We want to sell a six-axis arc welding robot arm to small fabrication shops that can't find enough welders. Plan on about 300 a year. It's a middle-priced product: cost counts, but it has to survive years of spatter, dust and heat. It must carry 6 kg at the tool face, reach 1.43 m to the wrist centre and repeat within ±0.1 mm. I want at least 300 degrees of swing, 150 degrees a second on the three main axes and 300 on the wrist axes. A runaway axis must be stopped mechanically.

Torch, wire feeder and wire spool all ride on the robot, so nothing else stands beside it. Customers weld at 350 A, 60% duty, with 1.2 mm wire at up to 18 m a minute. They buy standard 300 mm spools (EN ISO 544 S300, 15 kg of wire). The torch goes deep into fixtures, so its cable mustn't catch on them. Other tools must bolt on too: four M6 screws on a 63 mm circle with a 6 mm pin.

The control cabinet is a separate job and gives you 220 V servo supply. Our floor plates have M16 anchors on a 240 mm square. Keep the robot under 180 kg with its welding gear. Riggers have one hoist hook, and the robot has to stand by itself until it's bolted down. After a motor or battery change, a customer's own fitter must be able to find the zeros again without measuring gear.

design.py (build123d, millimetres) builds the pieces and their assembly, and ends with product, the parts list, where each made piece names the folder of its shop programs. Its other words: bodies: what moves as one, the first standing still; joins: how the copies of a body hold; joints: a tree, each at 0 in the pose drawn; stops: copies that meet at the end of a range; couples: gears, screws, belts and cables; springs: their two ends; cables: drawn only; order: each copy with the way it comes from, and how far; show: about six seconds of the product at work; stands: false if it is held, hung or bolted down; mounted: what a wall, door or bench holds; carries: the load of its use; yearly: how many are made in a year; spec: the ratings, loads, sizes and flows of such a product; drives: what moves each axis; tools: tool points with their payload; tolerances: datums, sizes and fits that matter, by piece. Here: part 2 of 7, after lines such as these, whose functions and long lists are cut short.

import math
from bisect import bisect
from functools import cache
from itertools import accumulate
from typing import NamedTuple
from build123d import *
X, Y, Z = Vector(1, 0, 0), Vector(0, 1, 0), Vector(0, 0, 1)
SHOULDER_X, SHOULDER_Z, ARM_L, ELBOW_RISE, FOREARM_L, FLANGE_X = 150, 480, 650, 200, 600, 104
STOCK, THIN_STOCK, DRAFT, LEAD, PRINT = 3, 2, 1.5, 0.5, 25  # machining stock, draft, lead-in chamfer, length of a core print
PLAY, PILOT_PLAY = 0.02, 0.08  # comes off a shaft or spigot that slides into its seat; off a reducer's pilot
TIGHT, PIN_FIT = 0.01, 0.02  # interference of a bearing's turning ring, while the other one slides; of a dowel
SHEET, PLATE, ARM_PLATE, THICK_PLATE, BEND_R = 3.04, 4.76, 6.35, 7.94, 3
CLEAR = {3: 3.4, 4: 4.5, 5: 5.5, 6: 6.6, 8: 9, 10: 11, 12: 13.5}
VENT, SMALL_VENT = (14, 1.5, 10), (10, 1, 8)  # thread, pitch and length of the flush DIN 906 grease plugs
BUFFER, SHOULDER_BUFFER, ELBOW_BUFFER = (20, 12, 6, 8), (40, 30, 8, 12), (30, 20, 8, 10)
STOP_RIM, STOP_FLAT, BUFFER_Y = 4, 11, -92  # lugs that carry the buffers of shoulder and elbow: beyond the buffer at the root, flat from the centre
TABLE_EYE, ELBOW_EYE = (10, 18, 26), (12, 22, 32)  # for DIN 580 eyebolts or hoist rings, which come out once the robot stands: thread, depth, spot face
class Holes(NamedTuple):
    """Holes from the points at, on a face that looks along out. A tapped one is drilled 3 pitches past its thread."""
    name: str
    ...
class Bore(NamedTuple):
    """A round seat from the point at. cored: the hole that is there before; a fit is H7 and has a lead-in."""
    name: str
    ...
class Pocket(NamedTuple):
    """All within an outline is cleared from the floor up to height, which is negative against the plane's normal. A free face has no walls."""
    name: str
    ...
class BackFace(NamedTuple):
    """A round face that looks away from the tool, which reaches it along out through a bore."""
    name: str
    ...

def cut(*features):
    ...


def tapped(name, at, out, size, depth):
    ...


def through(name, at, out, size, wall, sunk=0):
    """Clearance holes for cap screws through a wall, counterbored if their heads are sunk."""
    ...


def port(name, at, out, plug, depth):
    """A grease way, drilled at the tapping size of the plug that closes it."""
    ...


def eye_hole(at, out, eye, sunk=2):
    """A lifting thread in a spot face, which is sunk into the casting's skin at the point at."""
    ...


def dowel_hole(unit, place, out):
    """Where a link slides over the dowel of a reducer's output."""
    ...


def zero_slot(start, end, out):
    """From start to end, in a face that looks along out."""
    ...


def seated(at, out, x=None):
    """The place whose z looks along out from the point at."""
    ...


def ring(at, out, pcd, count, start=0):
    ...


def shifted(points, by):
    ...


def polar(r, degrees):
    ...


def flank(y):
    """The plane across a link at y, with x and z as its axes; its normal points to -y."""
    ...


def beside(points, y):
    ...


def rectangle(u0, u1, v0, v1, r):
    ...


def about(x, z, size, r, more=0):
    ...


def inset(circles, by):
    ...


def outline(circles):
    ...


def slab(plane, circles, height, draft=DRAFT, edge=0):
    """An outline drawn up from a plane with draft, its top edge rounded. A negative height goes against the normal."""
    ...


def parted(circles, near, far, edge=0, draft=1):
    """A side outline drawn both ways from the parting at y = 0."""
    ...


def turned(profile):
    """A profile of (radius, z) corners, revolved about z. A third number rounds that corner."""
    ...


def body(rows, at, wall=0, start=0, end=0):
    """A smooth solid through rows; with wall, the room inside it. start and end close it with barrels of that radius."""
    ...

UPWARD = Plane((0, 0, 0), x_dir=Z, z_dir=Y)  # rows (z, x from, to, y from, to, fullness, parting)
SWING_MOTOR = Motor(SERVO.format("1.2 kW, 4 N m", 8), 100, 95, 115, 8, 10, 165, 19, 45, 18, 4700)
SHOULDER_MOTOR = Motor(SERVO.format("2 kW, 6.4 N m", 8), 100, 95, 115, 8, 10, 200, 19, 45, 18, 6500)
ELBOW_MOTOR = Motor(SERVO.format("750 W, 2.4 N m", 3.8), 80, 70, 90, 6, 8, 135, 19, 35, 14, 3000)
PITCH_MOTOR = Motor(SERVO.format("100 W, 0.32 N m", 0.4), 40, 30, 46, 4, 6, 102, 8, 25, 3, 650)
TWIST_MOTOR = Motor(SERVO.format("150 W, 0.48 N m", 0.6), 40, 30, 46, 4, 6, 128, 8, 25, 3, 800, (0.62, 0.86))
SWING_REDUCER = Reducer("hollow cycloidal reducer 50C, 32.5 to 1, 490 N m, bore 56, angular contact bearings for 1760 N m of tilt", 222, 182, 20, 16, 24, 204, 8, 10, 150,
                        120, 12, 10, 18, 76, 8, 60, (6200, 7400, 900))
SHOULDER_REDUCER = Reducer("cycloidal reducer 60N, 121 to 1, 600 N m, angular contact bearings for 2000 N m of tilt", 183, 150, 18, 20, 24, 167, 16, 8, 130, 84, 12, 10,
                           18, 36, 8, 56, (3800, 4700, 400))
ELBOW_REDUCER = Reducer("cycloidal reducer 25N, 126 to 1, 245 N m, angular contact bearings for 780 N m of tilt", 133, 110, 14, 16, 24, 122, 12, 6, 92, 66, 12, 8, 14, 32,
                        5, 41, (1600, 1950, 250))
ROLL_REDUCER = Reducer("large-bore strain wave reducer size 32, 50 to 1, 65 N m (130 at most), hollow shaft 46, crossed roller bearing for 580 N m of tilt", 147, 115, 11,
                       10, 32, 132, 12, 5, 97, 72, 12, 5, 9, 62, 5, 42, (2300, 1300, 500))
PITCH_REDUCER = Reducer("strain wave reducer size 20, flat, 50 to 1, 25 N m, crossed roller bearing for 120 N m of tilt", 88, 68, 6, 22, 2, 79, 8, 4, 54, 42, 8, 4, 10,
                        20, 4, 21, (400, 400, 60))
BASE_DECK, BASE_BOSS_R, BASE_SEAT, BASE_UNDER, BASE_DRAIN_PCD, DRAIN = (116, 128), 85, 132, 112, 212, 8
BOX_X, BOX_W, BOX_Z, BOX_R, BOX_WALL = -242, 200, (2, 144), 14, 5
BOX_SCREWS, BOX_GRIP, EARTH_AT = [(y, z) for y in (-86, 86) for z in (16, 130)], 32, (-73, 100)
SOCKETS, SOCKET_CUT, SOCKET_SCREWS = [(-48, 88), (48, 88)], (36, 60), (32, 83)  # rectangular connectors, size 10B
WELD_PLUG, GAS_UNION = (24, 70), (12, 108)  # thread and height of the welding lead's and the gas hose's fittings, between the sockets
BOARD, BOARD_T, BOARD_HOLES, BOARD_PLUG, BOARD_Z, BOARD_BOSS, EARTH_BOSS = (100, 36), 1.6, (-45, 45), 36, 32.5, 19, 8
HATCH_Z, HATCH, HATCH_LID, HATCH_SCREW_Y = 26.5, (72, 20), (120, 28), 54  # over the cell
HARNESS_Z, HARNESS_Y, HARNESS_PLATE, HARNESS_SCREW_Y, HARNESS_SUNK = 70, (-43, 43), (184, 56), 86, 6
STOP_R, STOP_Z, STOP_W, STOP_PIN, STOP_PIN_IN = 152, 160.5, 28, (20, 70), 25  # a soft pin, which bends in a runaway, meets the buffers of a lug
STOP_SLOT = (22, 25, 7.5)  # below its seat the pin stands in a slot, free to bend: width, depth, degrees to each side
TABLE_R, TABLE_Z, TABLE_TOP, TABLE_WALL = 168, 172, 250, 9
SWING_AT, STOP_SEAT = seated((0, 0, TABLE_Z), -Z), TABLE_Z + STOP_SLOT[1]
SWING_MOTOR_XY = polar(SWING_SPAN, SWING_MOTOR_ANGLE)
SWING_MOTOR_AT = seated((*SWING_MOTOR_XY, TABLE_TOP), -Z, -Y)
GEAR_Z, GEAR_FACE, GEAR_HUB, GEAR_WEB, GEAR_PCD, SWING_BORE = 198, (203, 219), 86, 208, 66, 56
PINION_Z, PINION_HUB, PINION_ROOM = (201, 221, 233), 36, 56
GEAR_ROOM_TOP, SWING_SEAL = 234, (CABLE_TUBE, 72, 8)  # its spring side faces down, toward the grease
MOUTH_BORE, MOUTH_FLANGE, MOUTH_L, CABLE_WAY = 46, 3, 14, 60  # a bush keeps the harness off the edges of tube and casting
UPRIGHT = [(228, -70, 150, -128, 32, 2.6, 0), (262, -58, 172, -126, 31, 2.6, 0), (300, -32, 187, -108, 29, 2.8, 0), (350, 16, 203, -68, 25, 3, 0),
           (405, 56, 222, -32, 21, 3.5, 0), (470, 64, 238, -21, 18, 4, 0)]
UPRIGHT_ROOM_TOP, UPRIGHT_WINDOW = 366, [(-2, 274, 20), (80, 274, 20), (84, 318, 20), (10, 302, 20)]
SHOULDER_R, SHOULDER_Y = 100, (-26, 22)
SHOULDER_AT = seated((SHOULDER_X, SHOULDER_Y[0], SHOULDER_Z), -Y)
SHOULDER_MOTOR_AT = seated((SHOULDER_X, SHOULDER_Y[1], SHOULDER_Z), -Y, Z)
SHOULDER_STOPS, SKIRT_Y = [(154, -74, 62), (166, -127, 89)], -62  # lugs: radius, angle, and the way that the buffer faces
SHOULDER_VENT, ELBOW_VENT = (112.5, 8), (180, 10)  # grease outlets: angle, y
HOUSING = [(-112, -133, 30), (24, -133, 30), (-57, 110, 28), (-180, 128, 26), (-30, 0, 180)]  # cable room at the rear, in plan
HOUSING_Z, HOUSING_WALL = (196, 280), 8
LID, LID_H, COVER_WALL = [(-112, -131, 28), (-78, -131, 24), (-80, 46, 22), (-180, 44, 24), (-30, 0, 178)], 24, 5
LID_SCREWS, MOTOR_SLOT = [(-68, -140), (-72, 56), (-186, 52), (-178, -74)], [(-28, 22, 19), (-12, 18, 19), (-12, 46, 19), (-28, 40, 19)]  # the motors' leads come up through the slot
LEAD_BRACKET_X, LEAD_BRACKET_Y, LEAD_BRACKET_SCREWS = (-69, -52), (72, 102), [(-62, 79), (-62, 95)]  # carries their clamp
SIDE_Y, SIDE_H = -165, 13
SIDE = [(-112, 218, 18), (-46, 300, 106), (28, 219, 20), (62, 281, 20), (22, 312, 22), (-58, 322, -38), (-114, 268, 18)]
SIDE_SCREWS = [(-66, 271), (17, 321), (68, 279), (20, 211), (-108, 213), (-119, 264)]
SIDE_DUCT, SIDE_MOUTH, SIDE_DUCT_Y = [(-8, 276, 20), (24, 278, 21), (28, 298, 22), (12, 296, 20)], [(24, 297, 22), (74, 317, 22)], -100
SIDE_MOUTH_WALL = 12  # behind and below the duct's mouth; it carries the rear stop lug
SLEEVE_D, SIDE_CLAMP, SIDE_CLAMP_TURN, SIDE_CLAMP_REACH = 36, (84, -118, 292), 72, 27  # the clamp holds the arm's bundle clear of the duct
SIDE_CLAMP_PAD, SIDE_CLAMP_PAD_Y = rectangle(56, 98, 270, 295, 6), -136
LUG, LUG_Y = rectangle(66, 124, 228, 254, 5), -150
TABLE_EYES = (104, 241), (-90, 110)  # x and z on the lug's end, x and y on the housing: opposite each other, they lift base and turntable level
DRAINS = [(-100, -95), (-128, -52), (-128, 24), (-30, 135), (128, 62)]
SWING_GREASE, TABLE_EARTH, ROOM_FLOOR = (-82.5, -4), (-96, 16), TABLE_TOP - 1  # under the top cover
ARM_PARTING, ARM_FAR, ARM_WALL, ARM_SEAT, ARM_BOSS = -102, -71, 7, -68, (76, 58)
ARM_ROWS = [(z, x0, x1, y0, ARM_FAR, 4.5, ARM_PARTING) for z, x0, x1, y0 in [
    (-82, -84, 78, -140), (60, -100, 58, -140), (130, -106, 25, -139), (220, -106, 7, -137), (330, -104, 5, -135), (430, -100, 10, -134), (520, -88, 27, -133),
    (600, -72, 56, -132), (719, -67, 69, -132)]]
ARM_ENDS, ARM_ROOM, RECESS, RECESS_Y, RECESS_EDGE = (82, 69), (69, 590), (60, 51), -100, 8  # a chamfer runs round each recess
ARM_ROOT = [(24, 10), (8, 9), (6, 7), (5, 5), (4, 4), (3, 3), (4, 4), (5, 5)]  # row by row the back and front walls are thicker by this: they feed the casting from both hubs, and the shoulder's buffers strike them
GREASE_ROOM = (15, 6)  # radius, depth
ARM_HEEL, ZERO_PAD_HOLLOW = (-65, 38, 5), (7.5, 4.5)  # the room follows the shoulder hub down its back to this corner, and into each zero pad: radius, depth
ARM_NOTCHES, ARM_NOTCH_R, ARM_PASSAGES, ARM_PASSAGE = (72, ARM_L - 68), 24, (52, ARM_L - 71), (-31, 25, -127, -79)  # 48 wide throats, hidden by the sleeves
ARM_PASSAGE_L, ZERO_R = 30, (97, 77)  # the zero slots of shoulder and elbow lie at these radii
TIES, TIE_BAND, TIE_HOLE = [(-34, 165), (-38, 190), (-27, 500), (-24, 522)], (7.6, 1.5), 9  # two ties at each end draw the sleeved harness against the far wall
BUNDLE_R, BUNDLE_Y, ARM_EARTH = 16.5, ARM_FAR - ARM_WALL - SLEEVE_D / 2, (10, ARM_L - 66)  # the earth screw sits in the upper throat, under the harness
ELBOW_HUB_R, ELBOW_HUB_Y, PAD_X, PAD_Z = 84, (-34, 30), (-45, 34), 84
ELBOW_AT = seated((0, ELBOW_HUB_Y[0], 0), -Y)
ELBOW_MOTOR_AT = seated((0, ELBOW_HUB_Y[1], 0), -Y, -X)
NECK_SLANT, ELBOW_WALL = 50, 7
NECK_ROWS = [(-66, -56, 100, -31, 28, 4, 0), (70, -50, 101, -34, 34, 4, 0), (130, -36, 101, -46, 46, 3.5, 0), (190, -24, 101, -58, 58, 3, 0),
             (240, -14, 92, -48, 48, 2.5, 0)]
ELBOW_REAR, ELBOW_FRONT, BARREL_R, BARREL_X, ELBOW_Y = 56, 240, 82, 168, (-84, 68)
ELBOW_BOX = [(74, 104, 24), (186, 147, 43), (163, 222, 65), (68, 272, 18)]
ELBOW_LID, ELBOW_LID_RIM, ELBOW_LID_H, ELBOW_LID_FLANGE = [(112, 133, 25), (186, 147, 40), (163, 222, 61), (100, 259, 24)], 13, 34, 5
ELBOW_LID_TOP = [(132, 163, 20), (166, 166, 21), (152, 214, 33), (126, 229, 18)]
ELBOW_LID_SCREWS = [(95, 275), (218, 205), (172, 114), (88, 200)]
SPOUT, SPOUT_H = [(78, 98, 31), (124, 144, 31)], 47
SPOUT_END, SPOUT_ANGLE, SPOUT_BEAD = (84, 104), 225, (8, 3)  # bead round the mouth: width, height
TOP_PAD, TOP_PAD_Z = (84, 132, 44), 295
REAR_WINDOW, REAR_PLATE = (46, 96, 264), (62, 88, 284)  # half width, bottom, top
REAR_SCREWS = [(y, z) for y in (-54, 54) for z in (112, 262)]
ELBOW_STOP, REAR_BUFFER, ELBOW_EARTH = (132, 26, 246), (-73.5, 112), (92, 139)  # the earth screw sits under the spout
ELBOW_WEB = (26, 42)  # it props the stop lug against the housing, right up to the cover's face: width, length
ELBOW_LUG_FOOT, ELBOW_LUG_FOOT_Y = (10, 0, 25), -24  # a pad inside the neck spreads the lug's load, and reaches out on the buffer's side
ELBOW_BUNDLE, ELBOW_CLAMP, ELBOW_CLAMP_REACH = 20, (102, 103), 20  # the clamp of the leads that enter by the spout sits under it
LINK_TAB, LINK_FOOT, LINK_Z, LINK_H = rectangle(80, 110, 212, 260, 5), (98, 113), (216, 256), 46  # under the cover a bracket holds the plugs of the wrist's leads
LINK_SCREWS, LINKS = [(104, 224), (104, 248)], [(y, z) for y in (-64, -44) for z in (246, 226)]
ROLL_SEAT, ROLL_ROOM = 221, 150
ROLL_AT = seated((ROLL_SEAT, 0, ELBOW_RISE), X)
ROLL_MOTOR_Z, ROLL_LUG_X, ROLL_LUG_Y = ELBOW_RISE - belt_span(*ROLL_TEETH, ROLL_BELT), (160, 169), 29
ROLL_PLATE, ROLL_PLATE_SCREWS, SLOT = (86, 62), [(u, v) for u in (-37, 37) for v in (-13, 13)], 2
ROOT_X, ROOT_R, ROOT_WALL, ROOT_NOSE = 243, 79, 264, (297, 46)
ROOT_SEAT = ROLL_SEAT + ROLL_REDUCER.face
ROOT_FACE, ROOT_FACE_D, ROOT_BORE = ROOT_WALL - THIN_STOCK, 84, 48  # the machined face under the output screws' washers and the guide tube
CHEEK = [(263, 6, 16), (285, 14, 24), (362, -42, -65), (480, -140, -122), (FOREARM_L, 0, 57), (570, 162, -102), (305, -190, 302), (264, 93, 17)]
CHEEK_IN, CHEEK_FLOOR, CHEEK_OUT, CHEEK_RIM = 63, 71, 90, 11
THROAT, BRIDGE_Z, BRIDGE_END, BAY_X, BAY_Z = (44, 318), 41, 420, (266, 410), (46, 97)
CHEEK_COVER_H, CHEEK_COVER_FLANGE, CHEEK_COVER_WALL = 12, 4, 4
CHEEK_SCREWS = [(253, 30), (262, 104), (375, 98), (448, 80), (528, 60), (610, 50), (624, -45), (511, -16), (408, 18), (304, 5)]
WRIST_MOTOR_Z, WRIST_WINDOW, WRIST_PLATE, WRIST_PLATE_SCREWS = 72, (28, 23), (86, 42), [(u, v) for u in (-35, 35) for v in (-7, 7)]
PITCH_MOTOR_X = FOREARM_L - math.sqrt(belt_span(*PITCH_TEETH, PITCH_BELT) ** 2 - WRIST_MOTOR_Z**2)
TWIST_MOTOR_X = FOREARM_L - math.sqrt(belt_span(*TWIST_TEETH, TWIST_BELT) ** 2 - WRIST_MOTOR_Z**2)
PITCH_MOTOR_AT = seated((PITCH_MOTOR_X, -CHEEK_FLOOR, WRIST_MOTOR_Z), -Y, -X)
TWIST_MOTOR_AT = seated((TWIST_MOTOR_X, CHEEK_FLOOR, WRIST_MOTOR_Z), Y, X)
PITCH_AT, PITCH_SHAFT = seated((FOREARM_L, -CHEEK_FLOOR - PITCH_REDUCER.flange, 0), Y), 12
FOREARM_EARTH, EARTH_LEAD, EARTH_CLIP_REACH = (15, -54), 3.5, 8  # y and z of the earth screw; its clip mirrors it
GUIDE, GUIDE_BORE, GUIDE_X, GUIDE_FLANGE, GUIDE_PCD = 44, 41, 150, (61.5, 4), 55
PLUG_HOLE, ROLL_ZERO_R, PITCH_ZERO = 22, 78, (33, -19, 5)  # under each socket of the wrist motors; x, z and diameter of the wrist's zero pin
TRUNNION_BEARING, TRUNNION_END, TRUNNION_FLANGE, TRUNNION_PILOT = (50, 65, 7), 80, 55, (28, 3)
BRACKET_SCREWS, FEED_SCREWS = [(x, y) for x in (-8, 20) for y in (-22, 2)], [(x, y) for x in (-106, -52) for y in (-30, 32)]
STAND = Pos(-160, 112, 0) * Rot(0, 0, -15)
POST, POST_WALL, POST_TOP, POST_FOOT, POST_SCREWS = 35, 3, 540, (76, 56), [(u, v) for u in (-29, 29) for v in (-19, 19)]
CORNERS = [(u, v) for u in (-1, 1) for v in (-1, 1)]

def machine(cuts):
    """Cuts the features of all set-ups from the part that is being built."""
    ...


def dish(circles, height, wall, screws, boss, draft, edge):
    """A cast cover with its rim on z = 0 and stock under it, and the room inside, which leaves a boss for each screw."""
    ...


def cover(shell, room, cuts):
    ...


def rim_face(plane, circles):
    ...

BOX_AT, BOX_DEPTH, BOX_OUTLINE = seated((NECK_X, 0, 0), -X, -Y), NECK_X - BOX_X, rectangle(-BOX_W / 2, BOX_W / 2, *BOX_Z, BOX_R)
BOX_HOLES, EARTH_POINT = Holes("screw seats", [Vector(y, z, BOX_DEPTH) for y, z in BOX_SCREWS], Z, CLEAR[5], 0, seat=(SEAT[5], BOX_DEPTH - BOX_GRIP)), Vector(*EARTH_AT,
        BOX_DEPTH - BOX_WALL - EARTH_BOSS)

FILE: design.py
SOCKET_POINTS = [Vector(u + a * SOCKET_SCREWS[0] / 2, v + b * SOCKET_SCREWS[1] / 2, BOX_DEPTH) for u, v in SOCKETS for a, b in CORNERS]
BOARD_POINTS = [Vector(u, BOARD_Z, BOX_DEPTH - BOX_WALL - BOARD_BOSS) for u in BOARD_HOLES]
HATCH_SCREWS = [(v * HATCH_SCREW_Y, HATCH_Z) for v in (-1, 1)]
HARNESS_SCREWS, HARNESS_SEAT = [(v * HARNESS_SCREW_Y, HARNESS_Z) for v in (-1, 1)], HARNESS_SUNK + SHEET
WINDOWS = [("socket window", about(u, v, SOCKET_CUT, 5)) for u, v in SOCKETS] + [("hatch", about(0, HATCH_Z, HATCH, 5))]
BOX_CUTS = dict(
    rim=[rim_face(Plane.XY, BOX_OUTLINE), tapped("board screws", BOARD_POINTS, -Z, 3, 7), tapped("earth screw", [EARTH_POINT], -Z, 4, 7),
         through("screws", [Vector(p) for p in BOX_SCREWS], -Z, 5, BOX_GRIP),
         *[Pocket("harness plate's seat", Plane.XY.offset(HARNESS_SEAT), about(u - math.copysign(4, u), v, (23, HARNESS_PLATE[1] + 4), 9), -HARNESS_SEAT)
           for u, v in HARNESS_SCREWS],
         tapped("harness plate screws", [Vector(*p, HARNESS_SEAT) for p in HARNESS_SCREWS], -Z, 5, 11)],
    top=[BOX_HOLES, tapped("socket and lid screws", SOCKET_POINTS + [Vector(*p, BOX_DEPTH) for p in HATCH_SCREWS], Z, 4, BOX_WALL + 2),
         *[Holes(name, [Vector(0, z, BOX_DEPTH)], Z, d + 0.5, BOX_WALL + 1) for name, (d, z) in (("welding plug's hole", WELD_PLUG), ("gas union's hole", GAS_UNION))],
         *[Pocket(name, Plane.XY.offset(BOX_DEPTH - BOX_WALL - 1), circles, BOX_WALL + 2) for name, circles in WINDOWS]])


@cache
def connector_box_casting():
    shell, room = dish(BOX_OUTLINE, BOX_DEPTH, BOX_WALL, BOX_SCREWS + HARNESS_SCREWS, 6, 1, 8)
    return shell, room.cut(*(slab(Plane.XY.offset(BOX_DEPTH - 1), [(p.X, p.Y, 5.5)], p.Z - BOX_DEPTH + 1, 3) for p in BOARD_POINTS + [EARTH_POINT]))


def make_connector_box():
    return cover(*connector_box_casting(), BOX_CUTS)


def roofed(z0, z1):
    """All between two heights at the parting, closing in toward both sides by the draft."""
    return parted(rectangle(-400, 400, z0, z1, 10), 250, 250)


def lug_place(stop, x=0, z=0):
    """A stop lug's centre at y = 0, round the joint at x, z. Its own x is the way that its buffer faces, its z looks along -y."""
    radius, angle, facing = stop
    return Plane.XZ.location * Pos(x, z) * Pos(polar(radius, angle)) * Rot(0, 0, facing)


def stop_lug(lug, buffer, *root):
    """Drawn from the parting to just past its buffer; root adds circles behind it."""
    return slab(Plane(lug), [(0, 0, buffer[0] / 2 + STOP_RIM), *root], buffer[0] / 2 + 2 - BUFFER_Y, 1, 2)


def buffer_seat(lug, buffer):
    near, half = -BUFFER_Y - buffer[0] / 2 - 2, buffer[0] / 2 + 2 * STOP_RIM
    return Pocket("buffer seat", Plane(lug).offset(near), rectangle(STOP_FLAT, STOP_FLAT + 24, -half, half, 9), buffer[0] + 5)


def buffer_hole(lug, buffer):
    return tapped("buffer", [(lug * Pos(STOP_FLAT, 0, -BUFFER_Y)).position], Plane(lug).x_dir, buffer[2], buffer[3] + 2)


def radial_vent(centre, vent, outside, inside):
    """From a hub's rim into the grease room between motor and reducer."""
    out = beside([polar(1, vent[0])], 0)[0]
    return port("grease outlet", Vector(centre) + Y * vent[1] + out * outside, out, VENT, outside - inside + 2)


SHOULDER_LUGS = [lug_place(stop, SHOULDER_X, SHOULDER_Z) for stop in SHOULDER_STOPS]


@cache
def turntable_body():
    (near, far), (mx, my), pad = SHOULDER_Y, SWING_MOTOR_XY, SWING_MOTOR.size / 2 + 2
    with BuildPart() as table:
        add(turned([(0, TABLE_Z - 2 * STOCK), (TABLE_R, TABLE_Z - STOCK), (TABLE_R, TABLE_TOP - 6, 12), (0, TABLE_TOP)]))
        add(slab(Plane.XY.offset(HOUSING_Z[0] - 5), HOUSING, 100, 0) & roofed(HOUSING_Z[0] - 2, HOUSING_Z[1] + 2 * STOCK))
        add(slab(Plane.XZ, rectangle(mx - pad - 12, mx + pad + 2, PINION_Z[0], TABLE_TOP + 2 * STOCK, 6), -my - pad, 1, 3))
        add(slab(Plane.XZ, inset(SIDE, -5), STOCK - SIDE_Y, 1))
        add(slab(Plane.XZ, inset(LUG, -3), -LUG_Y, 1, 3))
        add(body(UPRIGHT, UPWARD))
        add(turned([(0, SKIRT_Y), (SHOULDER_R + 1, SKIRT_Y, 3), (SHOULDER_R + 2.5, 0), (SHOULDER_R + 1.5, far + STOCK, 10),
                    (0, far + STOCK)]).moved(seated((SHOULDER_X, 0, SHOULDER_Z), Y)))
        add(slab(Plane.XZ, SIDE_CLAMP_PAD, -SIDE_CLAMP_PAD_Y, 1, 3))
        for lug in SHOULDER_LUGS:
            add(stop_lug(lug, SHOULDER_BUFFER, (-28, 0, 12)))
        seat, pilot, relief = SHOULDER_REDUCER.body / 2 - STOCK, SHOULDER_MOTOR.pilot / 2 - STOCK, SHOULDER_REDUCER.od / 2 + 2
        add(turned([(0, -80), (relief + 1.5, -80), (relief, near - STOCK - 0.5), (seat, near - STOCK + 0.5), (seat - 1, -4), (pilot, -4), (pilot - 0.2, 0),
                    (pilot + 0.6, far + 5), (0, far + 5)]).moved(seated((SHOULDER_X, 0, SHOULDER_Z), Y)), mode=Mode.SUBTRACT)
    return table.part


@cache
def turntable_lower_room():
    """Gear room and the lightening ring under the deck."""
    (mx, my), low, ceiling = SWING_MOTOR_XY, TABLE_Z - STOCK, TABLE_TOP - 6 - TABLE_WALL
    gear, flange, skirt = SWING_REDUCER.body / 2 - STOCK, SWING_REDUCER.od / 2 + 4, TABLE_R - TABLE_WALL
    with BuildPart() as room:
        add(turned([(0, low - PRINT - 4), (skirt, low - PRINT), (skirt, ceiling, 8), (gear + 11, ceiling + 2, 6), (gear + 11, GEAR_Z + 14), (flange, GEAR_Z),
                    (flange, low), (gear, low), (gear, GEAR_ROOM_TOP - STOCK, 6), (0, GEAR_ROOM_TOP - STOCK)]))
        add(turned([(0, PINION_Z[0] - 10), (PINION_ROOM / 2 + 9, PINION_Z[0] - 10, 6), (PINION_ROOM / 2 + 9, TABLE_TOP), (0, TABLE_TOP)]).moved(Pos(mx,
                my)) - Solid.make_cylinder(gear + 1, 400), mode=Mode.SUBTRACT)
        for p in SWING_MOTOR.holes(SWING_MOTOR_AT):
            if math.hypot(p.X, p.Y) > gear:
                add(turned([(0, -28), (11, -28, 4), (12, 0), (0, 0)]).moved(Pos(p)), mode=Mode.SUBTRACT)
        add(slab(Plane.XY.offset(low), rectangle(STOP_R - 22, TABLE_R, -22, 22, 8), TABLE_TOP - low, 0), mode=Mode.SUBTRACT)
    return room.part


@cache
def turntable_upper_room():
    """The cables' way from the axis to the lid, the side cover and the motors."""
    floor, ceiling = TABLE_TOP + STOCK, HOUSING_Z[1] - HOUSING_WALL
    with BuildPart() as room:
        add(slab(Plane.XY.offset(HOUSING_Z[0] + HOUSING_WALL), inset(HOUSING, HOUSING_WALL + 4), ceiling - HOUSING_Z[0] - HOUSING_WALL, 0, 4))
        add(slab(Plane.XY.offset(ceiling - 10), inset(LID, 17), PRINT + 20, 0) & roofed(0, HOUSING_Z[1] + PRINT))
        add(Solid.make_cylinder(TABLE_R - 1, ROOM_FLOOR), mode=Mode.SUBTRACT)
        for x, y in LID_SCREWS + [(p.X, p.Y) for p in POST_POINTS]:
            add(slab(Plane.XY.offset(HOUSING_Z[1] + STOCK), [(x, y, 9)], -24, 0), mode=Mode.SUBTRACT)
        add(slab(Plane.XY.offset(HOUSING_Z[1] + STOCK), [(*TABLE_EYES[1], 12)], ROOM_FLOOR - HOUSING_Z[1] - 2 * STOCK, 0), mode=Mode.SUBTRACT)
        add(body(UPRIGHT, UPWARD, TABLE_WALL) & slab(Plane.XY.offset(floor), rectangle(-200, 300, -200, 200, 5), UPRIGHT_ROOM_TOP - floor, 0))
        add(slab(flank(SIDE_DUCT_Y + SIDE_MOUTH_WALL), inset(SIDE_MOUTH, -SIDE_MOUTH_WALL), 3 * SIDE_MOUTH_WALL, 0), mode=Mode.SUBTRACT)
        add(slab(flank(-60), inset(SIDE_DUCT, -2), -60 - SIDE_Y + PRINT, 1))
        add(slab(flank(SIDE_DUCT_Y), inset(SIDE_MOUTH, -1), SIDE_DUCT_Y - SIDE_Y + PRINT - 2, 1))
        add(slab(Plane.XZ, UPRIGHT_WINDOW, -30 - PRINT, 1))
        for x, z in SIDE_SCREWS:
            add(slab(flank(SIDE_Y - STOCK), [(x, z, 9)], -22 - STOCK, 0), mode=Mode.SUBTRACT)
    return room.part


POST_POINTS = [(STAND * Pos(u, v, HOUSING_Z[1])).position for u, v in POST_SCREWS]
SHOULDER_HOLES = tapped("reducer screws", SHOULDER_REDUCER.holes(SHOULDER_AT), -Y, SHOULDER_REDUCER.screw, 14)
TABLE_DRAINS = Holes("drains", [Vector(x, y, TABLE_TOP - 16) for x, y in DRAINS], -Z, DRAIN, 17)
SHOULDER_TOOLING = Holes("tooling holes", ring(SHOULDER_AT.position, -Y, SHOULDER_REDUCER.pcd, 4), -Y, CLEAR[6], SHOULDER_Y[1] + STOCK + 1 - SHOULDER_Y[0])
SWING_FILLER = Holes("grease plug", [Vector(*SWING_GREASE, ROOM_FLOOR)], Z, 10, 24, "tapped", (16, 2), 1)
SHOULDER_VENT_HOLES = radial_vent((SHOULDER_X, 0, SHOULDER_Z), SHOULDER_VENT, SHOULDER_R + 2, SHOULDER_MOTOR.pilot / 2)
SHOULDER_BUFFERS = [buffer_hole(lug, SHOULDER_BUFFER) for lug in SHOULDER_LUGS]
SIDE_CLAMP_AT, SIDE_CLAMP_HOLE = Pos(SIDE_CLAMP) * Rot(0, 0, SIDE_CLAMP_TURN), tapped("clamp screw", [Vector(SIDE_CLAMP)], Z, 6, 11)
TABLE_EARTH_HOLE = Holes("earth screw", [Vector(*TABLE_EARTH, ROOM_FLOOR)], Z, 4, 10, "tapped", (16, 2))
TURNTABLE_CUTS = dict(
    under=[Bore("underside", (0, 0, TABLE_Z), -Z, 2 * TABLE_R + 4, 0, SWING_REDUCER.body - 10, over=2 * STOCK + 1),
           Bore("reducer seat", (0, 0, TABLE_Z), -Z, SWING_REDUCER.body, SWING_REDUCER.rear + 1, SWING_REDUCER.body - 2 * STOCK - 1, True),
           Bore("seal face", (0, 0, GEAR_ROOM_TOP), -Z, SWING_SEAL[1] + 12, 0, over=STOCK + 1),
           Bore("seal seat", (0, 0, GEAR_ROOM_TOP), -Z, SWING_SEAL[1], SWING_SEAL[2] + MOUTH_FLANGE, fit=True),
           Bore("cable way", (0, 0, GEAR_ROOM_TOP + SWING_SEAL[2] + MOUTH_FLANGE), -Z, CABLE_WAY, MOUTH_L - MOUTH_FLANGE),
           tapped("reducer screws", SWING_REDUCER.holes(SWING_AT), -Z, SWING_REDUCER.screw, 17),
           Pocket("stop pin slot", Plane.XY.offset(STOP_SEAT), [(*polar(STOP_R, v * STOP_SLOT[2]), STOP_SLOT[0] / 2) for v in (-1, 0, 1)], -STOP_SLOT[1]),
           Bore("stop pin seat", (STOP_R, 0, STOP_SEAT), -Z, STOP_PIN[0] - PIN_FIT, STOP_PIN_IN, fit=True, lead=False),
           zero_slot((-TABLE_R - 2, 0, TABLE_Z), (-STOP_R, 0, TABLE_Z), -Z)],
    near=[Bore("flange face", (SHOULDER_X, SHOULDER_Y[0], SHOULDER_Z), -Y, SHOULDER_REDUCER.od + 3, 0, SHOULDER_REDUCER.body - 10, over=STOCK + 2),
          Bore("reducer seat", (SHOULDER_X, SHOULDER_Y[0], SHOULDER_Z), -Y, SHOULDER_REDUCER.body, SHOULDER_REDUCER.rear + 1, SHOULDER_MOTOR.pilot - 10, True),
          Bore("motor pilot", (SHOULDER_X, SHOULDER_Y[0] + SHOULDER_REDUCER.rear + 1, SHOULDER_Z), -Y, SHOULDER_MOTOR.pilot, 28, SHOULDER_MOTOR.pilot - 2 * STOCK - 1,
               True),
          *[buffer_seat(lug, SHOULDER_BUFFER) for lug in SHOULDER_LUGS], *eye_hole(*beside(TABLE_EYES[:1], LUG_Y), -Y, TABLE_EYE),
          zero_slot(*[(SHOULDER_X, SKIRT_Y, SHOULDER_Z + ZERO_R[0] + v * 8) for v in (-1, 1)], -Y),
          Pocket("side cover face", flank(SIDE_Y), rectangle(-140, 92, TABLE_Z - 8, 344, 3), STOCK + 1, True),
          tapped("side cover screws", beside(SIDE_SCREWS, SIDE_Y), -Y, 5, 10)],
    far=[Bore("motor face", (SHOULDER_X, SHOULDER_Y[1], SHOULDER_Z), Y, SHOULDER_MOTOR.size + 46, 0, SHOULDER_MOTOR.pilot - 10, over=STOCK + 1),
         tapped("motor screws", SHOULDER_MOTOR.holes(SHOULDER_MOTOR_AT), Y, SHOULDER_MOTOR.screw, 13)],
    top=[Pocket("lid and post face", Plane.XY.offset(HOUSING_Z[1]), rectangle(-216, -52, -170, 162, 9), 5 * STOCK),
         tapped("lid screws", [Vector(x, y, HOUSING_Z[1]) for x, y in LID_SCREWS], Z, 5, 10),
         tapped("post screws", POST_POINTS, Z, 6, 14), SWING_FILLER, TABLE_EARTH_HOLE,
         tapped("lifting eye", [Vector(*TABLE_EYES[1], HOUSING_Z[1])], Z, *TABLE_EYE[:2]),
         Pocket("sleeve slot", Plane.XY.offset(HOUSING_Z[1] - HOUSING_WALL - 6), MOTOR_SLOT, 76),
         Pocket("lead bracket's seat", Plane.XY.offset(HOUSING_Z[1]), rectangle(LEAD_BRACKET_X[0], LEAD_BRACKET_X[1] + 12, LEAD_BRACKET_Y[0] - 10, LEAD_BRACKET_Y[1] + 10, 9), 8),
         tapped("lead bracket screws", [Vector(*p, HOUSING_Z[1]) for p in LEAD_BRACKET_SCREWS], Z, 5, HOUSING_WALL + 2),
         Pocket("clamp seat", Plane(SIDE_CLAMP_AT), [(-SIDE_CLAMP_REACH - 12, 0, 10), (0, 0, 10)], 16),
         Pocket("motor face", Plane.XY.offset(TABLE_TOP), rectangle(SWING_MOTOR_XY[0] - 53, SWING_MOTOR_XY[0] + 58, SWING_MOTOR_XY[1] - 53, SWING_MOTOR_XY[1] + 58, 9),
                2 * STOCK + 1),
         Bore("motor pilot", (*SWING_MOTOR_XY, TABLE_TOP), Z, SWING_MOTOR.pilot, 4, fit=True),
         Bore("pinion room", (*SWING_MOTOR_XY, TABLE_TOP - 4), Z, PINION_ROOM, TABLE_TOP - 4 - PINION_Z[0] + 2),
         tapped("motor screws", SWING_MOTOR.holes(SWING_MOTOR_AT), Z, SWING_MOTOR.screw, 12)])


def make_turntable():
    with BuildPart() as table:
        add(turntable_body())
        add(turntable_lower_room(), mode=Mode.SUBTRACT)
        add(turntable_upper_room(), mode=Mode.SUBTRACT)
        machine(TURNTABLE_CUTS)
        cut(SHOULDER_HOLES, SHOULDER_TOOLING, TABLE_DRAINS, SIDE_CLAMP_HOLE, *SHOULDER_VENT_HOLES, *SHOULDER_BUFFERS)
    return table.part


LID_HOLES = through("screws", [Vector(x, y, LID_H) for x, y in LID_SCREWS], Z, 5, LID_H, LID_H - 12)
LID_CUTS = dict(rim=[rim_face(Plane.XY, LID)], top=[LID_HOLES])


@cache
def top_cover_casting():
    return dish(LID, LID_H, COVER_WALL, LID_SCREWS, 8, 6, 12)


def make_top_cover():
    return cover(*top_cover_casting(), LID_CUTS)


SIDE_HOLES = through("screws", [Vector(x, z, SIDE_H) for x, z in SIDE_SCREWS], Z, 5, SIDE_H, 6)
SIDE_CUTS = dict(rim=[rim_face(Plane.XY, SIDE)], top=[SIDE_HOLES])


@cache
def side_cover_casting():
    return dish(SIDE, SIDE_H, COVER_WALL, SIDE_SCREWS, 7, 4, 5)


def make_side_cover():
    return cover(*side_cover_casting(), SIDE_CUTS)


ARM_HUBS = list(zip((0, ARM_L), ARM_BOSS, RECESS, (SHOULDER_REDUCER, ELBOW_REDUCER)))
ZERO_PADS = [Vector(0, ARM_SEAT + 2, z) for z in (ZERO_R[0], ARM_L - ZERO_R[1])]


@cache
def lower_arm_body():
    with BuildPart() as arm:
        add(body(ARM_ROWS, UPWARD, start=ARM_ENDS[0], end=ARM_ENDS[1]))
        for z, boss, _, _ in ARM_HUBS:
            add(slab(flank(ARM_PARTING + 4), [(0, z, boss + 1)], ARM_PARTING + 4 - ARM_SEAT - 2 - STOCK))
            add(slab(flank(ARM_SEAT + 3 + STOCK), [(0, z, GREASE_ROOM[0])], GREASE_ROOM[1] + 3 + STOCK, 15, 2), mode=Mode.SUBTRACT)
        for (z, _, r, _), row in zip(ARM_HUBS, (ARM_ROWS[0], ARM_ROWS[-1])):
            add(turned([(0, 0), (r - 2, 0), (r + RECESS_EDGE, RECESS_EDGE + 2), (0, RECESS_EDGE + 2)]).moved(seated((0, row[3] + RECESS_EDGE, z), -Y)), mode=Mode.SUBTRACT)
        for pad in ZERO_PADS:
            add(slab(flank(ARM_FAR - 4), [(0, pad.Z, 10)], ARM_FAR - 4 - pad.Y - THIN_STOCK, 5))
    return arm.part


@cache
def lower_arm_room():
    with BuildPart() as room:
        between_hubs = [(-200, ARM_HEEL[1] - ARM_HEEL[2], 0), ARM_HEEL, (0, 0, -ARM_ROOM[0]), (200, ARM_ROOM[0], 0), (200, ARM_ROOM[1], 0), (-200, ARM_ROOM[1], 0)]
        root = [(z, x0 + back, x1 - front, *rest) for (z, x0, x1, *rest), (back, front) in zip(ARM_ROWS, ARM_ROOT)]
        add(body(root + [(ARM_L, *ARM_ROWS[-1][1:])], UPWARD, ARM_WALL) & slab(Plane.XZ, between_hubs, 200, 0))
        for pad in ZERO_PADS:
            add(slab(flank(ARM_FAR - ARM_WALL - 2), [(0, pad.Z, ZERO_PAD_HOLLOW[0])], -ZERO_PAD_HOLLOW[1] - 2, 15, 2))
        for z, _, r, _ in ARM_HUBS:
            add(slab(flank(RECESS_Y - STOCK), [(0, z, r + 1)], 38, 1))
            add(slab(flank(RECESS_Y - STOCK), [(0, z, r - 8)], 38 + PRINT, 1))
        for z, start in zip(ARM_NOTCHES, ARM_PASSAGES):
            add(slab(flank(RECESS_Y - 12), [(-4, z, ARM_NOTCH_R + 0.5), (0, z + math.copysign(12, z - ARM_L / 2), ARM_NOTCH_R + 0.5)], 29, 1))
            add(slab(Plane.XY.offset(start), rectangle(*ARM_PASSAGE, 10), ARM_PASSAGE_L, 0))
    return room.part


ARM_UNITS = [(unit, seated((0, ARM_SEAT + unit.face, z), -Y)) for z, _, _, unit in ARM_HUBS]
ARM_HOLES = [through("reducer screws", unit.out_holes(place), Y, unit.out_screw, ARM_SEAT - RECESS_Y + STOCK) for unit, place in ARM_UNITS]
GREASE_POINTS = [Vector(0, RECESS_Y, z) for z, _, _, _ in ARM_HUBS]
GREASE_WAYS = Holes("grease ways", [Vector(0, ARM_SEAT - GREASE_ROOM[1], z) for z, _, _, _ in ARM_HUBS], Y, 6, ARM_SEAT - RECESS_Y)
TIE_SPAN = SLEEVE_D + math.sqrt(TIE_HOLE**2 - TIE_BAND[0] ** 2)  # the band bears on the web between its holes
TIE_HOLES = Holes("tie holes", [Vector(x + v * TIE_SPAN / 2, ARM_FAR, z) for x, z in TIES for v in (-1, 1)], Y, TIE_HOLE, ARM_WALL + 4)
ARM_EARTH_SEAT = Holes("earth tag's face", beside([ARM_EARTH], ARM_PASSAGE[3]), -Y, 4, 0, seat=(14, 1))
ARM_EARTH_HOLE = tapped("earth screw", [ARM_EARTH_SEAT.at[0] + Y * ARM_EARTH_SEAT.seat[1]], -Y, 4, ARM_FAR - ARM_PASSAGE[3] + 0.5)
ARM_CUTS = dict(
    far=[feature for pad in ZERO_PADS for feature in (Bore("zero pad", pad, Y, 24, 0, over=STOCK), zero_slot(pad - Z * 10, pad + Z * 10, Y))]
    + [feature for z, boss, _, unit in ARM_HUBS for feature in (
        Bore("hub face", (0, ARM_SEAT + 2, z), Y, 2 * boss + 6, 0, over=STOCK + 1),
        Bore("reducer seat", (0, ARM_SEAT + 2, z), Y, unit.output, 2, 20, True))] + ARM_HOLES + [dowel_hole(*unit, Y) for unit in ARM_UNITS],
    near=[Bore("screw face", (0, RECESS_Y, z), -Y, 2 * r - 6, 0, 22, over=STOCK + 1) for z, _, r, _ in ARM_HUBS] + [ARM_EARTH_SEAT],
    plugs=[*[Bore("plug face", p, -Y, 26, 0, over=STOCK + 1) for p in GREASE_POINTS], Holes("grease plugs", GREASE_POINTS, -Y, 10, 10, "tapped", pitch=1)])


def make_lower_arm():
    with BuildPart() as arm:
        add(lower_arm_body())
        add(lower_arm_room(), mode=Mode.SUBTRACT)
        cut(GREASE_WAYS, TIE_HOLES)
        machine(ARM_CUTS)
        cut(ARM_EARTH_HOLE)
    return arm.part


NECK_PLANE = Plane((0, 0, 0), x_dir=(polar(1, NECK_SLANT)[0], 0, polar(1, NECK_SLANT)[1]), z_dir=Y)
ROLL_AXIS, ELBOW_LUG, ELBOW_STOP_AT = seated((0, 0, ELBOW_RISE), X), lug_place(ELBOW_STOP), polar(*ELBOW_STOP[:2])
ELBOW_EYE_AT = Vector(sum(TOP_PAD[:2]) / 2, 0, TOP_PAD_Z)

@cache
def elbow_body():
    (near, far), front = ELBOW_HUB_Y, ELBOW_FRONT + STOCK
    with BuildPart() as elbow:
        add(slab(Plane.XZ, ELBOW_BOX, STOCK - ELBOW_Y[0], 1, 2))
        add(slab(Plane.XZ, ELBOW_BOX, -ELBOW_Y[1], 1, 5))
        add(turned([(0, BARREL_X - 30), (BARREL_R - 14, BARREL_X - 30), (BARREL_R, BARREL_X, 30), (BARREL_R, front), (0, front + 2)]).moved(ROLL_AXIS))
        add(parted([(0, 0, ELBOW_HUB_R), (70, PAD_Z - 6, 10), (PAD_X[0] + 8, PAD_Z - 6, 10)], STOCK - near, far + STOCK, 3))
        add(parted(rectangle(TOP_PAD[0], TOP_PAD[1], ELBOW_RISE, TOP_PAD_Z, 4), TOP_PAD[2], TOP_PAD[2], 3))
        add(body(NECK_ROWS, NECK_PLANE, start=76) - slab(flank(-80), rectangle(-100, ELBOW_REAR, PAD_Z, 300, 2), -160, 0))
        add(slab(Plane.XZ, [(0, 0, ELBOW_HUB_R - 1)], -SKIRT_Y, 1, 4))
        add(stop_lug(ELBOW_LUG, ELBOW_BUFFER))
        add(slab(Plane(ELBOW_LUG), [(x, 0, ELBOW_WEB[0] / 2) for x in (0, -ELBOW_WEB[1])], -ELBOW_Y[0] - 1, 2, 2))  # the lug's web
        seat, pilot, relief = ELBOW_REDUCER.body / 2 - STOCK, ELBOW_MOTOR.pilot / 2 - STOCK, ELBOW_REDUCER.od / 2 + 5
        add(turned([(0, -80), (relief + 1.5, -80), (relief, near - STOCK - 0.5), (seat, near - STOCK + 0.5), (seat - 1, -12), (pilot + 0.2, -12), (pilot - 0.2, 0),
                    (pilot + 0.6, far + 5), (0, far + 5)]).moved(seated((0, 0, 0), Y)), mode=Mode.SUBTRACT)
    return elbow.part


@cache
def elbow_room():
    seat, recess, (half, low, high) = ROLL_REDUCER.body / 2 - STOCK, ROLL_ROOM / 2 - STOCK, REAR_WINDOW
    with BuildPart() as room:
        add(parted(inset(ELBOW_BOX, ELBOW_WALL + 3), -ELBOW_Y[0] - 12, ELBOW_Y[1] - ELBOW_WALL, 6))
        lug_foot = slab(Plane(ELBOW_LUG).offset(-ELBOW_LUG_FOOT_Y), [ELBOW_LUG_FOOT], 56, 0)
        add(body(NECK_ROWS[1:], NECK_PLANE, ELBOW_WALL) - slab(flank(-80), [(0, 0, ELBOW_HUB_R - 4)], -160, 0) - lug_foot
            - slab(Plane.YZ.offset(-100), rectangle(-90, 90, -90, 300, 5), 100 + ELBOW_REAR + 8, 0))
        add(slab(flank(-60), inset(ELBOW_LID, ELBOW_LID_RIM + 0.5), -60 - ELBOW_Y[0] + PRINT, 1))
        add(slab(flank(ELBOW_Y[0] - STOCK), LINK_TAB, -12 - STOCK, 0), mode=Mode.SUBTRACT)
        add(turned([(0, -36), (10, -36, 3), (12, 0), (0, 0)]).moved(Pos(ELBOW_EYE_AT)), mode=Mode.SUBTRACT)  # boss under the lifting eye
        add(slab(Plane.YZ.offset(ROLL_SEAT - 22), rectangle(-120, 100, 0, 300, 5), 100, 0), mode=Mode.SUBTRACT)  # wall that carries the reducer
        for side in (-1, 1):  # lugs for the motor plate
            add(slab(Plane.YZ.offset(ROLL_LUG_X[0]), rectangle(*sorted((side * ROLL_LUG_Y, side * 90)), ROLL_MOTOR_Z - 40, ROLL_MOTOR_Z + 23, 5),
                     ROLL_LUG_X[1] - ROLL_LUG_X[0], 0), mode=Mode.SUBTRACT)
        for y, z in REAR_SCREWS:
            add(slab(Plane.YZ.offset(ELBOW_REAR), rectangle(*sorted((y - math.copysign(7, y), 2 * y)), z - 8, z + 8, 6), 20, 0), mode=Mode.SUBTRACT)
        add(slab(Plane.YZ.offset(ELBOW_REAR - 8), rectangle(-half, half, low, high, 10), 30, 0))
        add(parted(rectangle(ELBOW_REAR - STOCK - PRINT, ELBOW_REAR - STOCK + 0.5, PAD_Z + 2, high + 4, 3), half + 3, half + 3))
        add(turned([(0, BARREL_X), (seat, BARREL_X), (seat, ROLL_SEAT + STOCK), (recess, ROLL_SEAT + STOCK), (recess, ELBOW_FRONT + PRINT),
                    (0, ELBOW_FRONT + PRINT + 3)]).moved(ROLL_AXIS))
    return room.part


ROLL_PLATE_POINTS = [Vector(ROLL_LUG_X[0], u, ROLL_MOTOR_Z + v) for u, v in ROLL_PLATE_SCREWS]
ROLL_LUG_HOLES = tapped("motor plate screws", ROLL_PLATE_POINTS, -X, 4, ROLL_LUG_X[1] - ROLL_LUG_X[0] + 1.5)
ELBOW_VENT_HOLES = radial_vent((0, 0, 0), ELBOW_VENT, ELBOW_HUB_R, ELBOW_MOTOR.pilot / 2)
ELBOW_BUFFERS = [buffer_hole(ELBOW_LUG, ELBOW_BUFFER), tapped("buffer", [Vector(ELBOW_REAR, *REAR_BUFFER)], -X, BUFFER[2], BUFFER[3] + 2)]
ELBOW_CUTS = dict(
    near=[Pocket("cover face", flank(ELBOW_Y[0]), rectangle(16, 236, 79, 296, 3), STOCK + 1, True),
          buffer_seat(ELBOW_LUG, ELBOW_BUFFER), zero_slot(*[(0, SKIRT_Y, v * 8 - ZERO_R[1]) for v in (-1, 1)], -Y),
          tapped("cover screws", beside(ELBOW_LID_SCREWS, ELBOW_Y[0]), -Y, 4, 9), tapped("earth screw", beside([ELBOW_EARTH], ELBOW_Y[0]), -Y, 4, 7),
          tapped("clamp screw", beside([ELBOW_CLAMP], ELBOW_Y[0]), -Y, 5, 14), tapped("connector bracket screws", beside(LINK_SCREWS, ELBOW_Y[0]), -Y, 4, 13.5),
          Bore("flange face", (0, ELBOW_HUB_Y[0], 0), -Y, ELBOW_REDUCER.od + 9, 0, ELBOW_REDUCER.body - 10, over=STOCK + 3),
          Bore("reducer seat", (0, ELBOW_HUB_Y[0], 0), -Y, ELBOW_REDUCER.body, ELBOW_REDUCER.rear + 1, ELBOW_MOTOR.pilot - 10, True),
          Bore("motor pilot", (0, ELBOW_HUB_Y[0] + ELBOW_REDUCER.rear + 1, 0), -Y, ELBOW_MOTOR.pilot, 44, ELBOW_MOTOR.pilot - 2 * STOCK - 1, True),
          tapped("reducer screws", ELBOW_REDUCER.holes(ELBOW_AT), -Y, ELBOW_REDUCER.screw, 13)],
    far=[Bore("motor face", (0, ELBOW_HUB_Y[1], 0), Y, 120, 0, ELBOW_MOTOR.pilot - 10, over=STOCK + 2),
         tapped("motor screws", ELBOW_MOTOR.holes(ELBOW_MOTOR_AT), Y, ELBOW_MOTOR.screw, 14)],
    front=[Bore("barrel face", (ELBOW_FRONT, 0, ELBOW_RISE), X, 2 * BARREL_R + 4, 0, ROLL_ROOM - 10, over=STOCK + 2),
           Bore("flange room", (ELBOW_FRONT, 0, ELBOW_RISE), X, ROLL_ROOM, ELBOW_FRONT - ROLL_SEAT, ROLL_REDUCER.body - 10),
           Bore("reducer seat", (ROLL_SEAT, 0, ELBOW_RISE), X, ROLL_REDUCER.body, ROLL_REDUCER.rear + 2, ROLL_REDUCER.body - 2 * STOCK - 1, True),
           tapped("reducer screws", ROLL_REDUCER.holes(ROLL_AT), X, ROLL_REDUCER.screw, 11),
           zero_slot(*[(ELBOW_FRONT, 0, ELBOW_RISE - ROLL_ZERO_R + v * 6) for v in (-1, 1)], X)],
    rear=[Pocket("rear face", Plane.YZ.offset(ELBOW_REAR), rectangle(-96, 80, PAD_Z + STOCK + 0.5, 300, 9), -8),
          tapped("rear plate screws", [Vector(ELBOW_REAR, y, z) for y, z in REAR_SCREWS], -X, 5, 10), ELBOW_BUFFERS[1]],
    top=[Pocket("feeder pad", Plane.XY.offset(PAD_Z), rectangle(PAD_X[0] - 12, PAD_X[1], -46, 46, 9), STOCK + 3),
         tapped("bracket screws", [Vector(x, y, PAD_Z) for x, y in BRACKET_SCREWS], Z, 6, 15), *eye_hole(ELBOW_EYE_AT, Z, ELBOW_EYE)])


def make_elbow_housing():
    with BuildPart() as elbow:
        add(elbow_body())
        add(elbow_room(), mode=Mode.SUBTRACT)
        machine(ELBOW_CUTS)
        cut(ROLL_LUG_HOLES, *ELBOW_VENT_HOLES, ELBOW_BUFFERS[0])
    return elbow.part


ELBOW_LID_HOLES = through("screws", [Vector(x, z, ELBOW_LID_FLANGE) for x, z in ELBOW_LID_SCREWS], Z, 4, ELBOW_LID_FLANGE)
ELBOW_LID_CUTS = dict(rim=[rim_face(Plane.XY, ELBOW_LID[1:] + SPOUT[:1])], top=[ELBOW_LID_HOLES])


def dome(foot, top, z0, z1, edge):
    solid = Solid.make_loft([outline(c).outer_wire().moved(Pos(0, 0, z)) for c, z in ((foot, z0), (top, z1))], ruled=True)
    return solid.fillet(edge, solid.faces().sort_by(Axis.Z)[-1].edges())


@cache
def elbow_cover_casting():
    rim, wall = Plane.XY.offset(-THIN_STOCK), COVER_WALL
    with BuildPart() as shell:
        add(slab(rim, ELBOW_LID, ELBOW_LID_FLANGE + THIN_STOCK, 3, 1.5))
        add(dome(inset(ELBOW_LID, ELBOW_LID_RIM - 2), ELBOW_LID_TOP, ELBOW_LID_FLANGE - 1, ELBOW_LID_H, 10))
        add(slab(rim, SPOUT, SPOUT_H + THIN_STOCK, 2, 26))
        mouth, (width, height) = Plane(Pos(*SPOUT_END, -THIN_STOCK - 1) * Rot(0, 0, SPOUT_ANGLE)), SPOUT_BEAD
        add(slab(rim, inset(SPOUT, -height), SPOUT_H + THIN_STOCK + height, 2, 26 + height) & slab(mouth, rectangle(-width - 2, 60, -45, 45, 4), SPOUT_H + 10))
        add(slab(mouth, rectangle(0, 60, -45, 45, 4), SPOUT_H + 10, -DRAFT), mode=Mode.SUBTRACT)
    with BuildPart() as room:
        add(dome(inset(ELBOW_LID, ELBOW_LID_RIM), inset(ELBOW_LID_TOP, 3), -THIN_STOCK - 1, ELBOW_LID_H - wall, 6))
        add(slab(rim.offset(-1), inset(SPOUT, wall), SPOUT_H + THIN_STOCK + 1 - wall, 2, 21))
    return shell.part, room.part


def make_elbow_cover():
    return cover(*elbow_cover_casting(), ELBOW_LID_CUTS)


WRIST_MOTORS = [(-1, PITCH_MOTOR_X), (1, TWIST_MOTOR_X)]  # side and place


@cache
def forearm_body():
    cast_floor = CHEEK_FLOOR - 1
    with BuildPart() as arm:
        add(parted(inset(CHEEK, -1.5), CHEEK_OUT + THIN_STOCK, CHEEK_OUT + THIN_STOCK))
        root = turned([(0, ROOT_X - 10), (ROOT_R, ROOT_X - 10), (ROOT_R, ROOT_X + 7, 10), (ROOT_NOSE[1], ROOT_NOSE[0]), (0, ROOT_NOSE[0] + 2)]).moved(seated((0, 0, 0),
                X))
        add(root & parted(rectangle(ROOT_X - STOCK - 1.5, FOREARM_L, -200, 200, 10), CHEEK_OUT, CHEEK_OUT))
        for side, x in WRIST_MOTORS:  # a belt room in each cheek, with pads for the motor plate and the pivot
            room = slab(flank(side * (CHEEK_OUT + STOCK)), inset(CHEEK, CHEEK_RIM), side * (CHEEK_OUT + STOCK - cast_floor), DRAFT, 2)
            pads = [slab(flank(side * CHEEK_IN), c, -side * (CHEEK_FLOOR + THIN_STOCK - CHEEK_IN))
                    for c in (about(x, WRIST_MOTOR_Z, WRIST_PLATE, 14), [(FOREARM_L, 0, 49)])]
            add(room.cut(*pads), mode=Mode.SUBTRACT)
    return arm.part


@cache
def forearm_gap():
    """The room between the cheeks, under the bridge and ahead of it."""
    nose, end = THROAT, FOREARM_L + 57 + PRINT
    plan = [(ROOT_WALL + 3, -nose[0] + 3, 3), (nose[1] - 28, -nose[0] - 20, -20), (nose[1] + 10, -CHEEK_IN + 20, 20), (end + 20, -CHEEK_IN + 3, 3)]
    plan += [(x, -y, r) for x, y, r in plan[::-1]]
    side = [(ROOT_WALL, -ROOT_R - 4, 10), (end - 10, -ROOT_R - 4, 10), (end - 10, 104, 10), (BRIDGE_END + 10, 104, 10), (BRIDGE_END - 22, BRIDGE_Z + 22, -22),
            (ROOT_WALL - 10, BRIDGE_Z - 10, 10)]
    return slab(Plane.XY.offset(-150), plan, 300, 0) & parted(side, CHEEK_IN + 5, CHEEK_IN + 5)


@cache
def forearm_bay():
    """The motors' room in the bridge, with a window in each cheek. It runs back to the root's wall, so that the casting has no heavy place there."""
    with BuildPart() as bay:
        add(slab(flank(CHEEK_IN), [(BAY_X[0] + 6, BAY_Z[0] + 6, 6), (BAY_X[1] - 12, BAY_Z[0] + 14, 12), (BAY_X[1] - 12, BAY_Z[1] - 17, 12),
                                   (BAY_X[0] + 56, BAY_Z[1] + 1, 8), (BAY_X[0] + 8, BAY_Z[1] + 1, 8)], 2 * CHEEK_IN, 0))
        for side, x in WRIST_MOTORS:
            add(slab(flank(side * (CHEEK_IN - 4)), about(x, WRIST_MOTOR_Z, [2 * v for v in WRIST_WINDOW], 5, 0.5), -side * (PRINT + 12), 1))
    return bay.part


ROOT_HOLES = through("reducer screws", shifted(ROLL_REDUCER.out_holes(ROLL_AT), -Z * ELBOW_RISE), -X, ROLL_REDUCER.out_screw, ROOT_FACE - ROOT_SEAT)
GUIDE_POINTS = ring((ROOT_SEAT, 0, 0), X, GUIDE_PCD, 3, -90)
WRIST_SOCKETS = [(place * Pos(motor.terminal(encoder))).position for motor, place in ((PITCH_MOTOR, PITCH_MOTOR_AT), (TWIST_MOTOR, TWIST_MOTOR_AT)) for encoder in (0, 1)]
FOREARM_PLUG_HOLES = Holes("plug holes", [Vector(p.X, p.Y, BRIDGE_Z) for p in WRIST_SOCKETS], -Z, PLUG_HOLE, 8)


def plate_points(side, x, y=CHEEK_FLOOR):
    return [Vector(x + u, side * y, WRIST_MOTOR_Z + v) for u, v in WRIST_PLATE_SCREWS]


def cheek_cuts(side, x, seat):
    out, floor = Y * side, CHEEK_FLOOR - CHEEK_IN
    return [Pocket("cover face", flank(side * CHEEK_OUT), rectangle(ROOT_X, FOREARM_L + 62, -62, 118, 3), -side * (THIN_STOCK + 1), True),
            tapped("cover screws", beside(CHEEK_SCREWS, side * CHEEK_OUT), out, 4, 9),
            Pocket("motor plate face", flank(side * CHEEK_FLOOR), about(x, WRIST_MOTOR_Z, WRIST_PLATE, 14, SLOT), -side * (CHEEK_OUT - CHEEK_FLOOR + 1)),
            tapped("motor plate screws", plate_points(side, x), out, 4, floor + 1.5),
            Bore("pivot face", (FOREARM_L, side * CHEEK_FLOOR, 0), out, PITCH_REDUCER.od + 3, 0, over=CHEEK_OUT - CHEEK_FLOOR + 1),
            Bore("pivot seat", (FOREARM_L, side * CHEEK_FLOOR, 0), out, seat, floor + 1, fit=True)]


FOREARM_CUTS = dict(
    near=[*cheek_cuts(*WRIST_MOTORS[0], PITCH_REDUCER.body),
          tapped("reducer screws", PITCH_REDUCER.holes(PITCH_AT, PITCH_REDUCER.flange), -Y, PITCH_REDUCER.screw, CHEEK_FLOOR - CHEEK_IN + 1.5)],
    far=[*cheek_cuts(*WRIST_MOTORS[1], TRUNNION_BEARING[1] + PLAY),
         Holes("zero pin hole", [Vector(FOREARM_L + PITCH_ZERO[0], CHEEK_FLOOR, PITCH_ZERO[1])], Y, PITCH_ZERO[2], CHEEK_FLOOR - CHEEK_IN + 1, "reamed")],
    root=[Bore("root face", (ROOT_X, 0, 0), -X, 2 * ROOT_R + 4, 0, over=STOCK + 3),
          Bore("reducer seat", (ROOT_X, 0, 0), -X, ROLL_REDUCER.output, ROOT_SEAT - ROOT_X, fit=True),
          Bore("cable bore", (ROOT_SEAT, 0, 0), -X, ROOT_BORE, ROOT_WALL - ROOT_SEAT + 1, fit=True),
          BackFace("screw face", Vector(ROOT_FACE, 0, 0), -X, ROOT_FACE_D, 6, ROOT_BORE),
          dowel_hole(ROLL_REDUCER, Pos(0, 0, -ELBOW_RISE) * ROLL_AT, -X), zero_slot(*[(ROOT_X, 0, v * 6 - ROLL_ZERO_R) for v in (-1, 1)], -X),
          ROOT_HOLES, tapped("guide tube screws", GUIDE_POINTS, -X, 3, ROOT_FACE - ROOT_SEAT + 1.5),
          tapped("earth and clip screws", [Vector(ROOT_X, v * FOREARM_EARTH[0], FOREARM_EARTH[1]) for v in (-1, 1)], -X, 4, ROOT_WALL - ROOT_X + 2)])


def make_forearm():
    with BuildPart() as arm:
        add(forearm_body())
        add(forearm_gap(), mode=Mode.SUBTRACT)
        add(forearm_bay(), mode=Mode.SUBTRACT)
        machine(FOREARM_CUTS)
        cut(FOREARM_PLUG_HOLES)
    return arm.part


# A cheek cover lies with its rim on z = 0. The far one mirrors the near one.
def cheek_outline(hand):
    return [(x, hand * z, r) for x, z, r in CHEEK[::hand]]


def cheek_cover_holes(hand):
    return through("screws", [Vector(x, hand * z, CHEEK_COVER_H) for x, z in CHEEK_SCREWS], Z, 4, CHEEK_COVER_H,
                   CHEEK_COVER_H - CHEEK_COVER_FLANGE)._replace(seat=(9, CHEEK_COVER_H - CHEEK_COVER_FLANGE))


def cheek_cover_cuts(hand):
    return dict(rim=[rim_face(Plane.XY, cheek_outline(hand))], top=[cheek_cover_holes(hand)])


@cache
def cheek_cover_casting(hand):
    rim, edge = Plane.XY.offset(-THIN_STOCK), cheek_outline(hand)
    with BuildPart() as shell:
        add(slab(rim, edge, CHEEK_COVER_FLANGE + THIN_STOCK, 3))
        add(slab(rim, inset(edge, 3), CHEEK_COVER_H + THIN_STOCK, 6, 4))
    return shell.part, slab(rim.offset(-1), inset(edge, CHEEK_RIM + 1), CHEEK_COVER_H + THIN_STOCK + 1 - CHEEK_COVER_WALL, 3, 2)


def make_near_cheek_cover():
    return cover(*cheek_cover_casting(1), cheek_cover_cuts(1))


def make_far_cheek_cover():
    return cover(*cheek_cover_casting(-1), cheek_cover_cuts(-1))
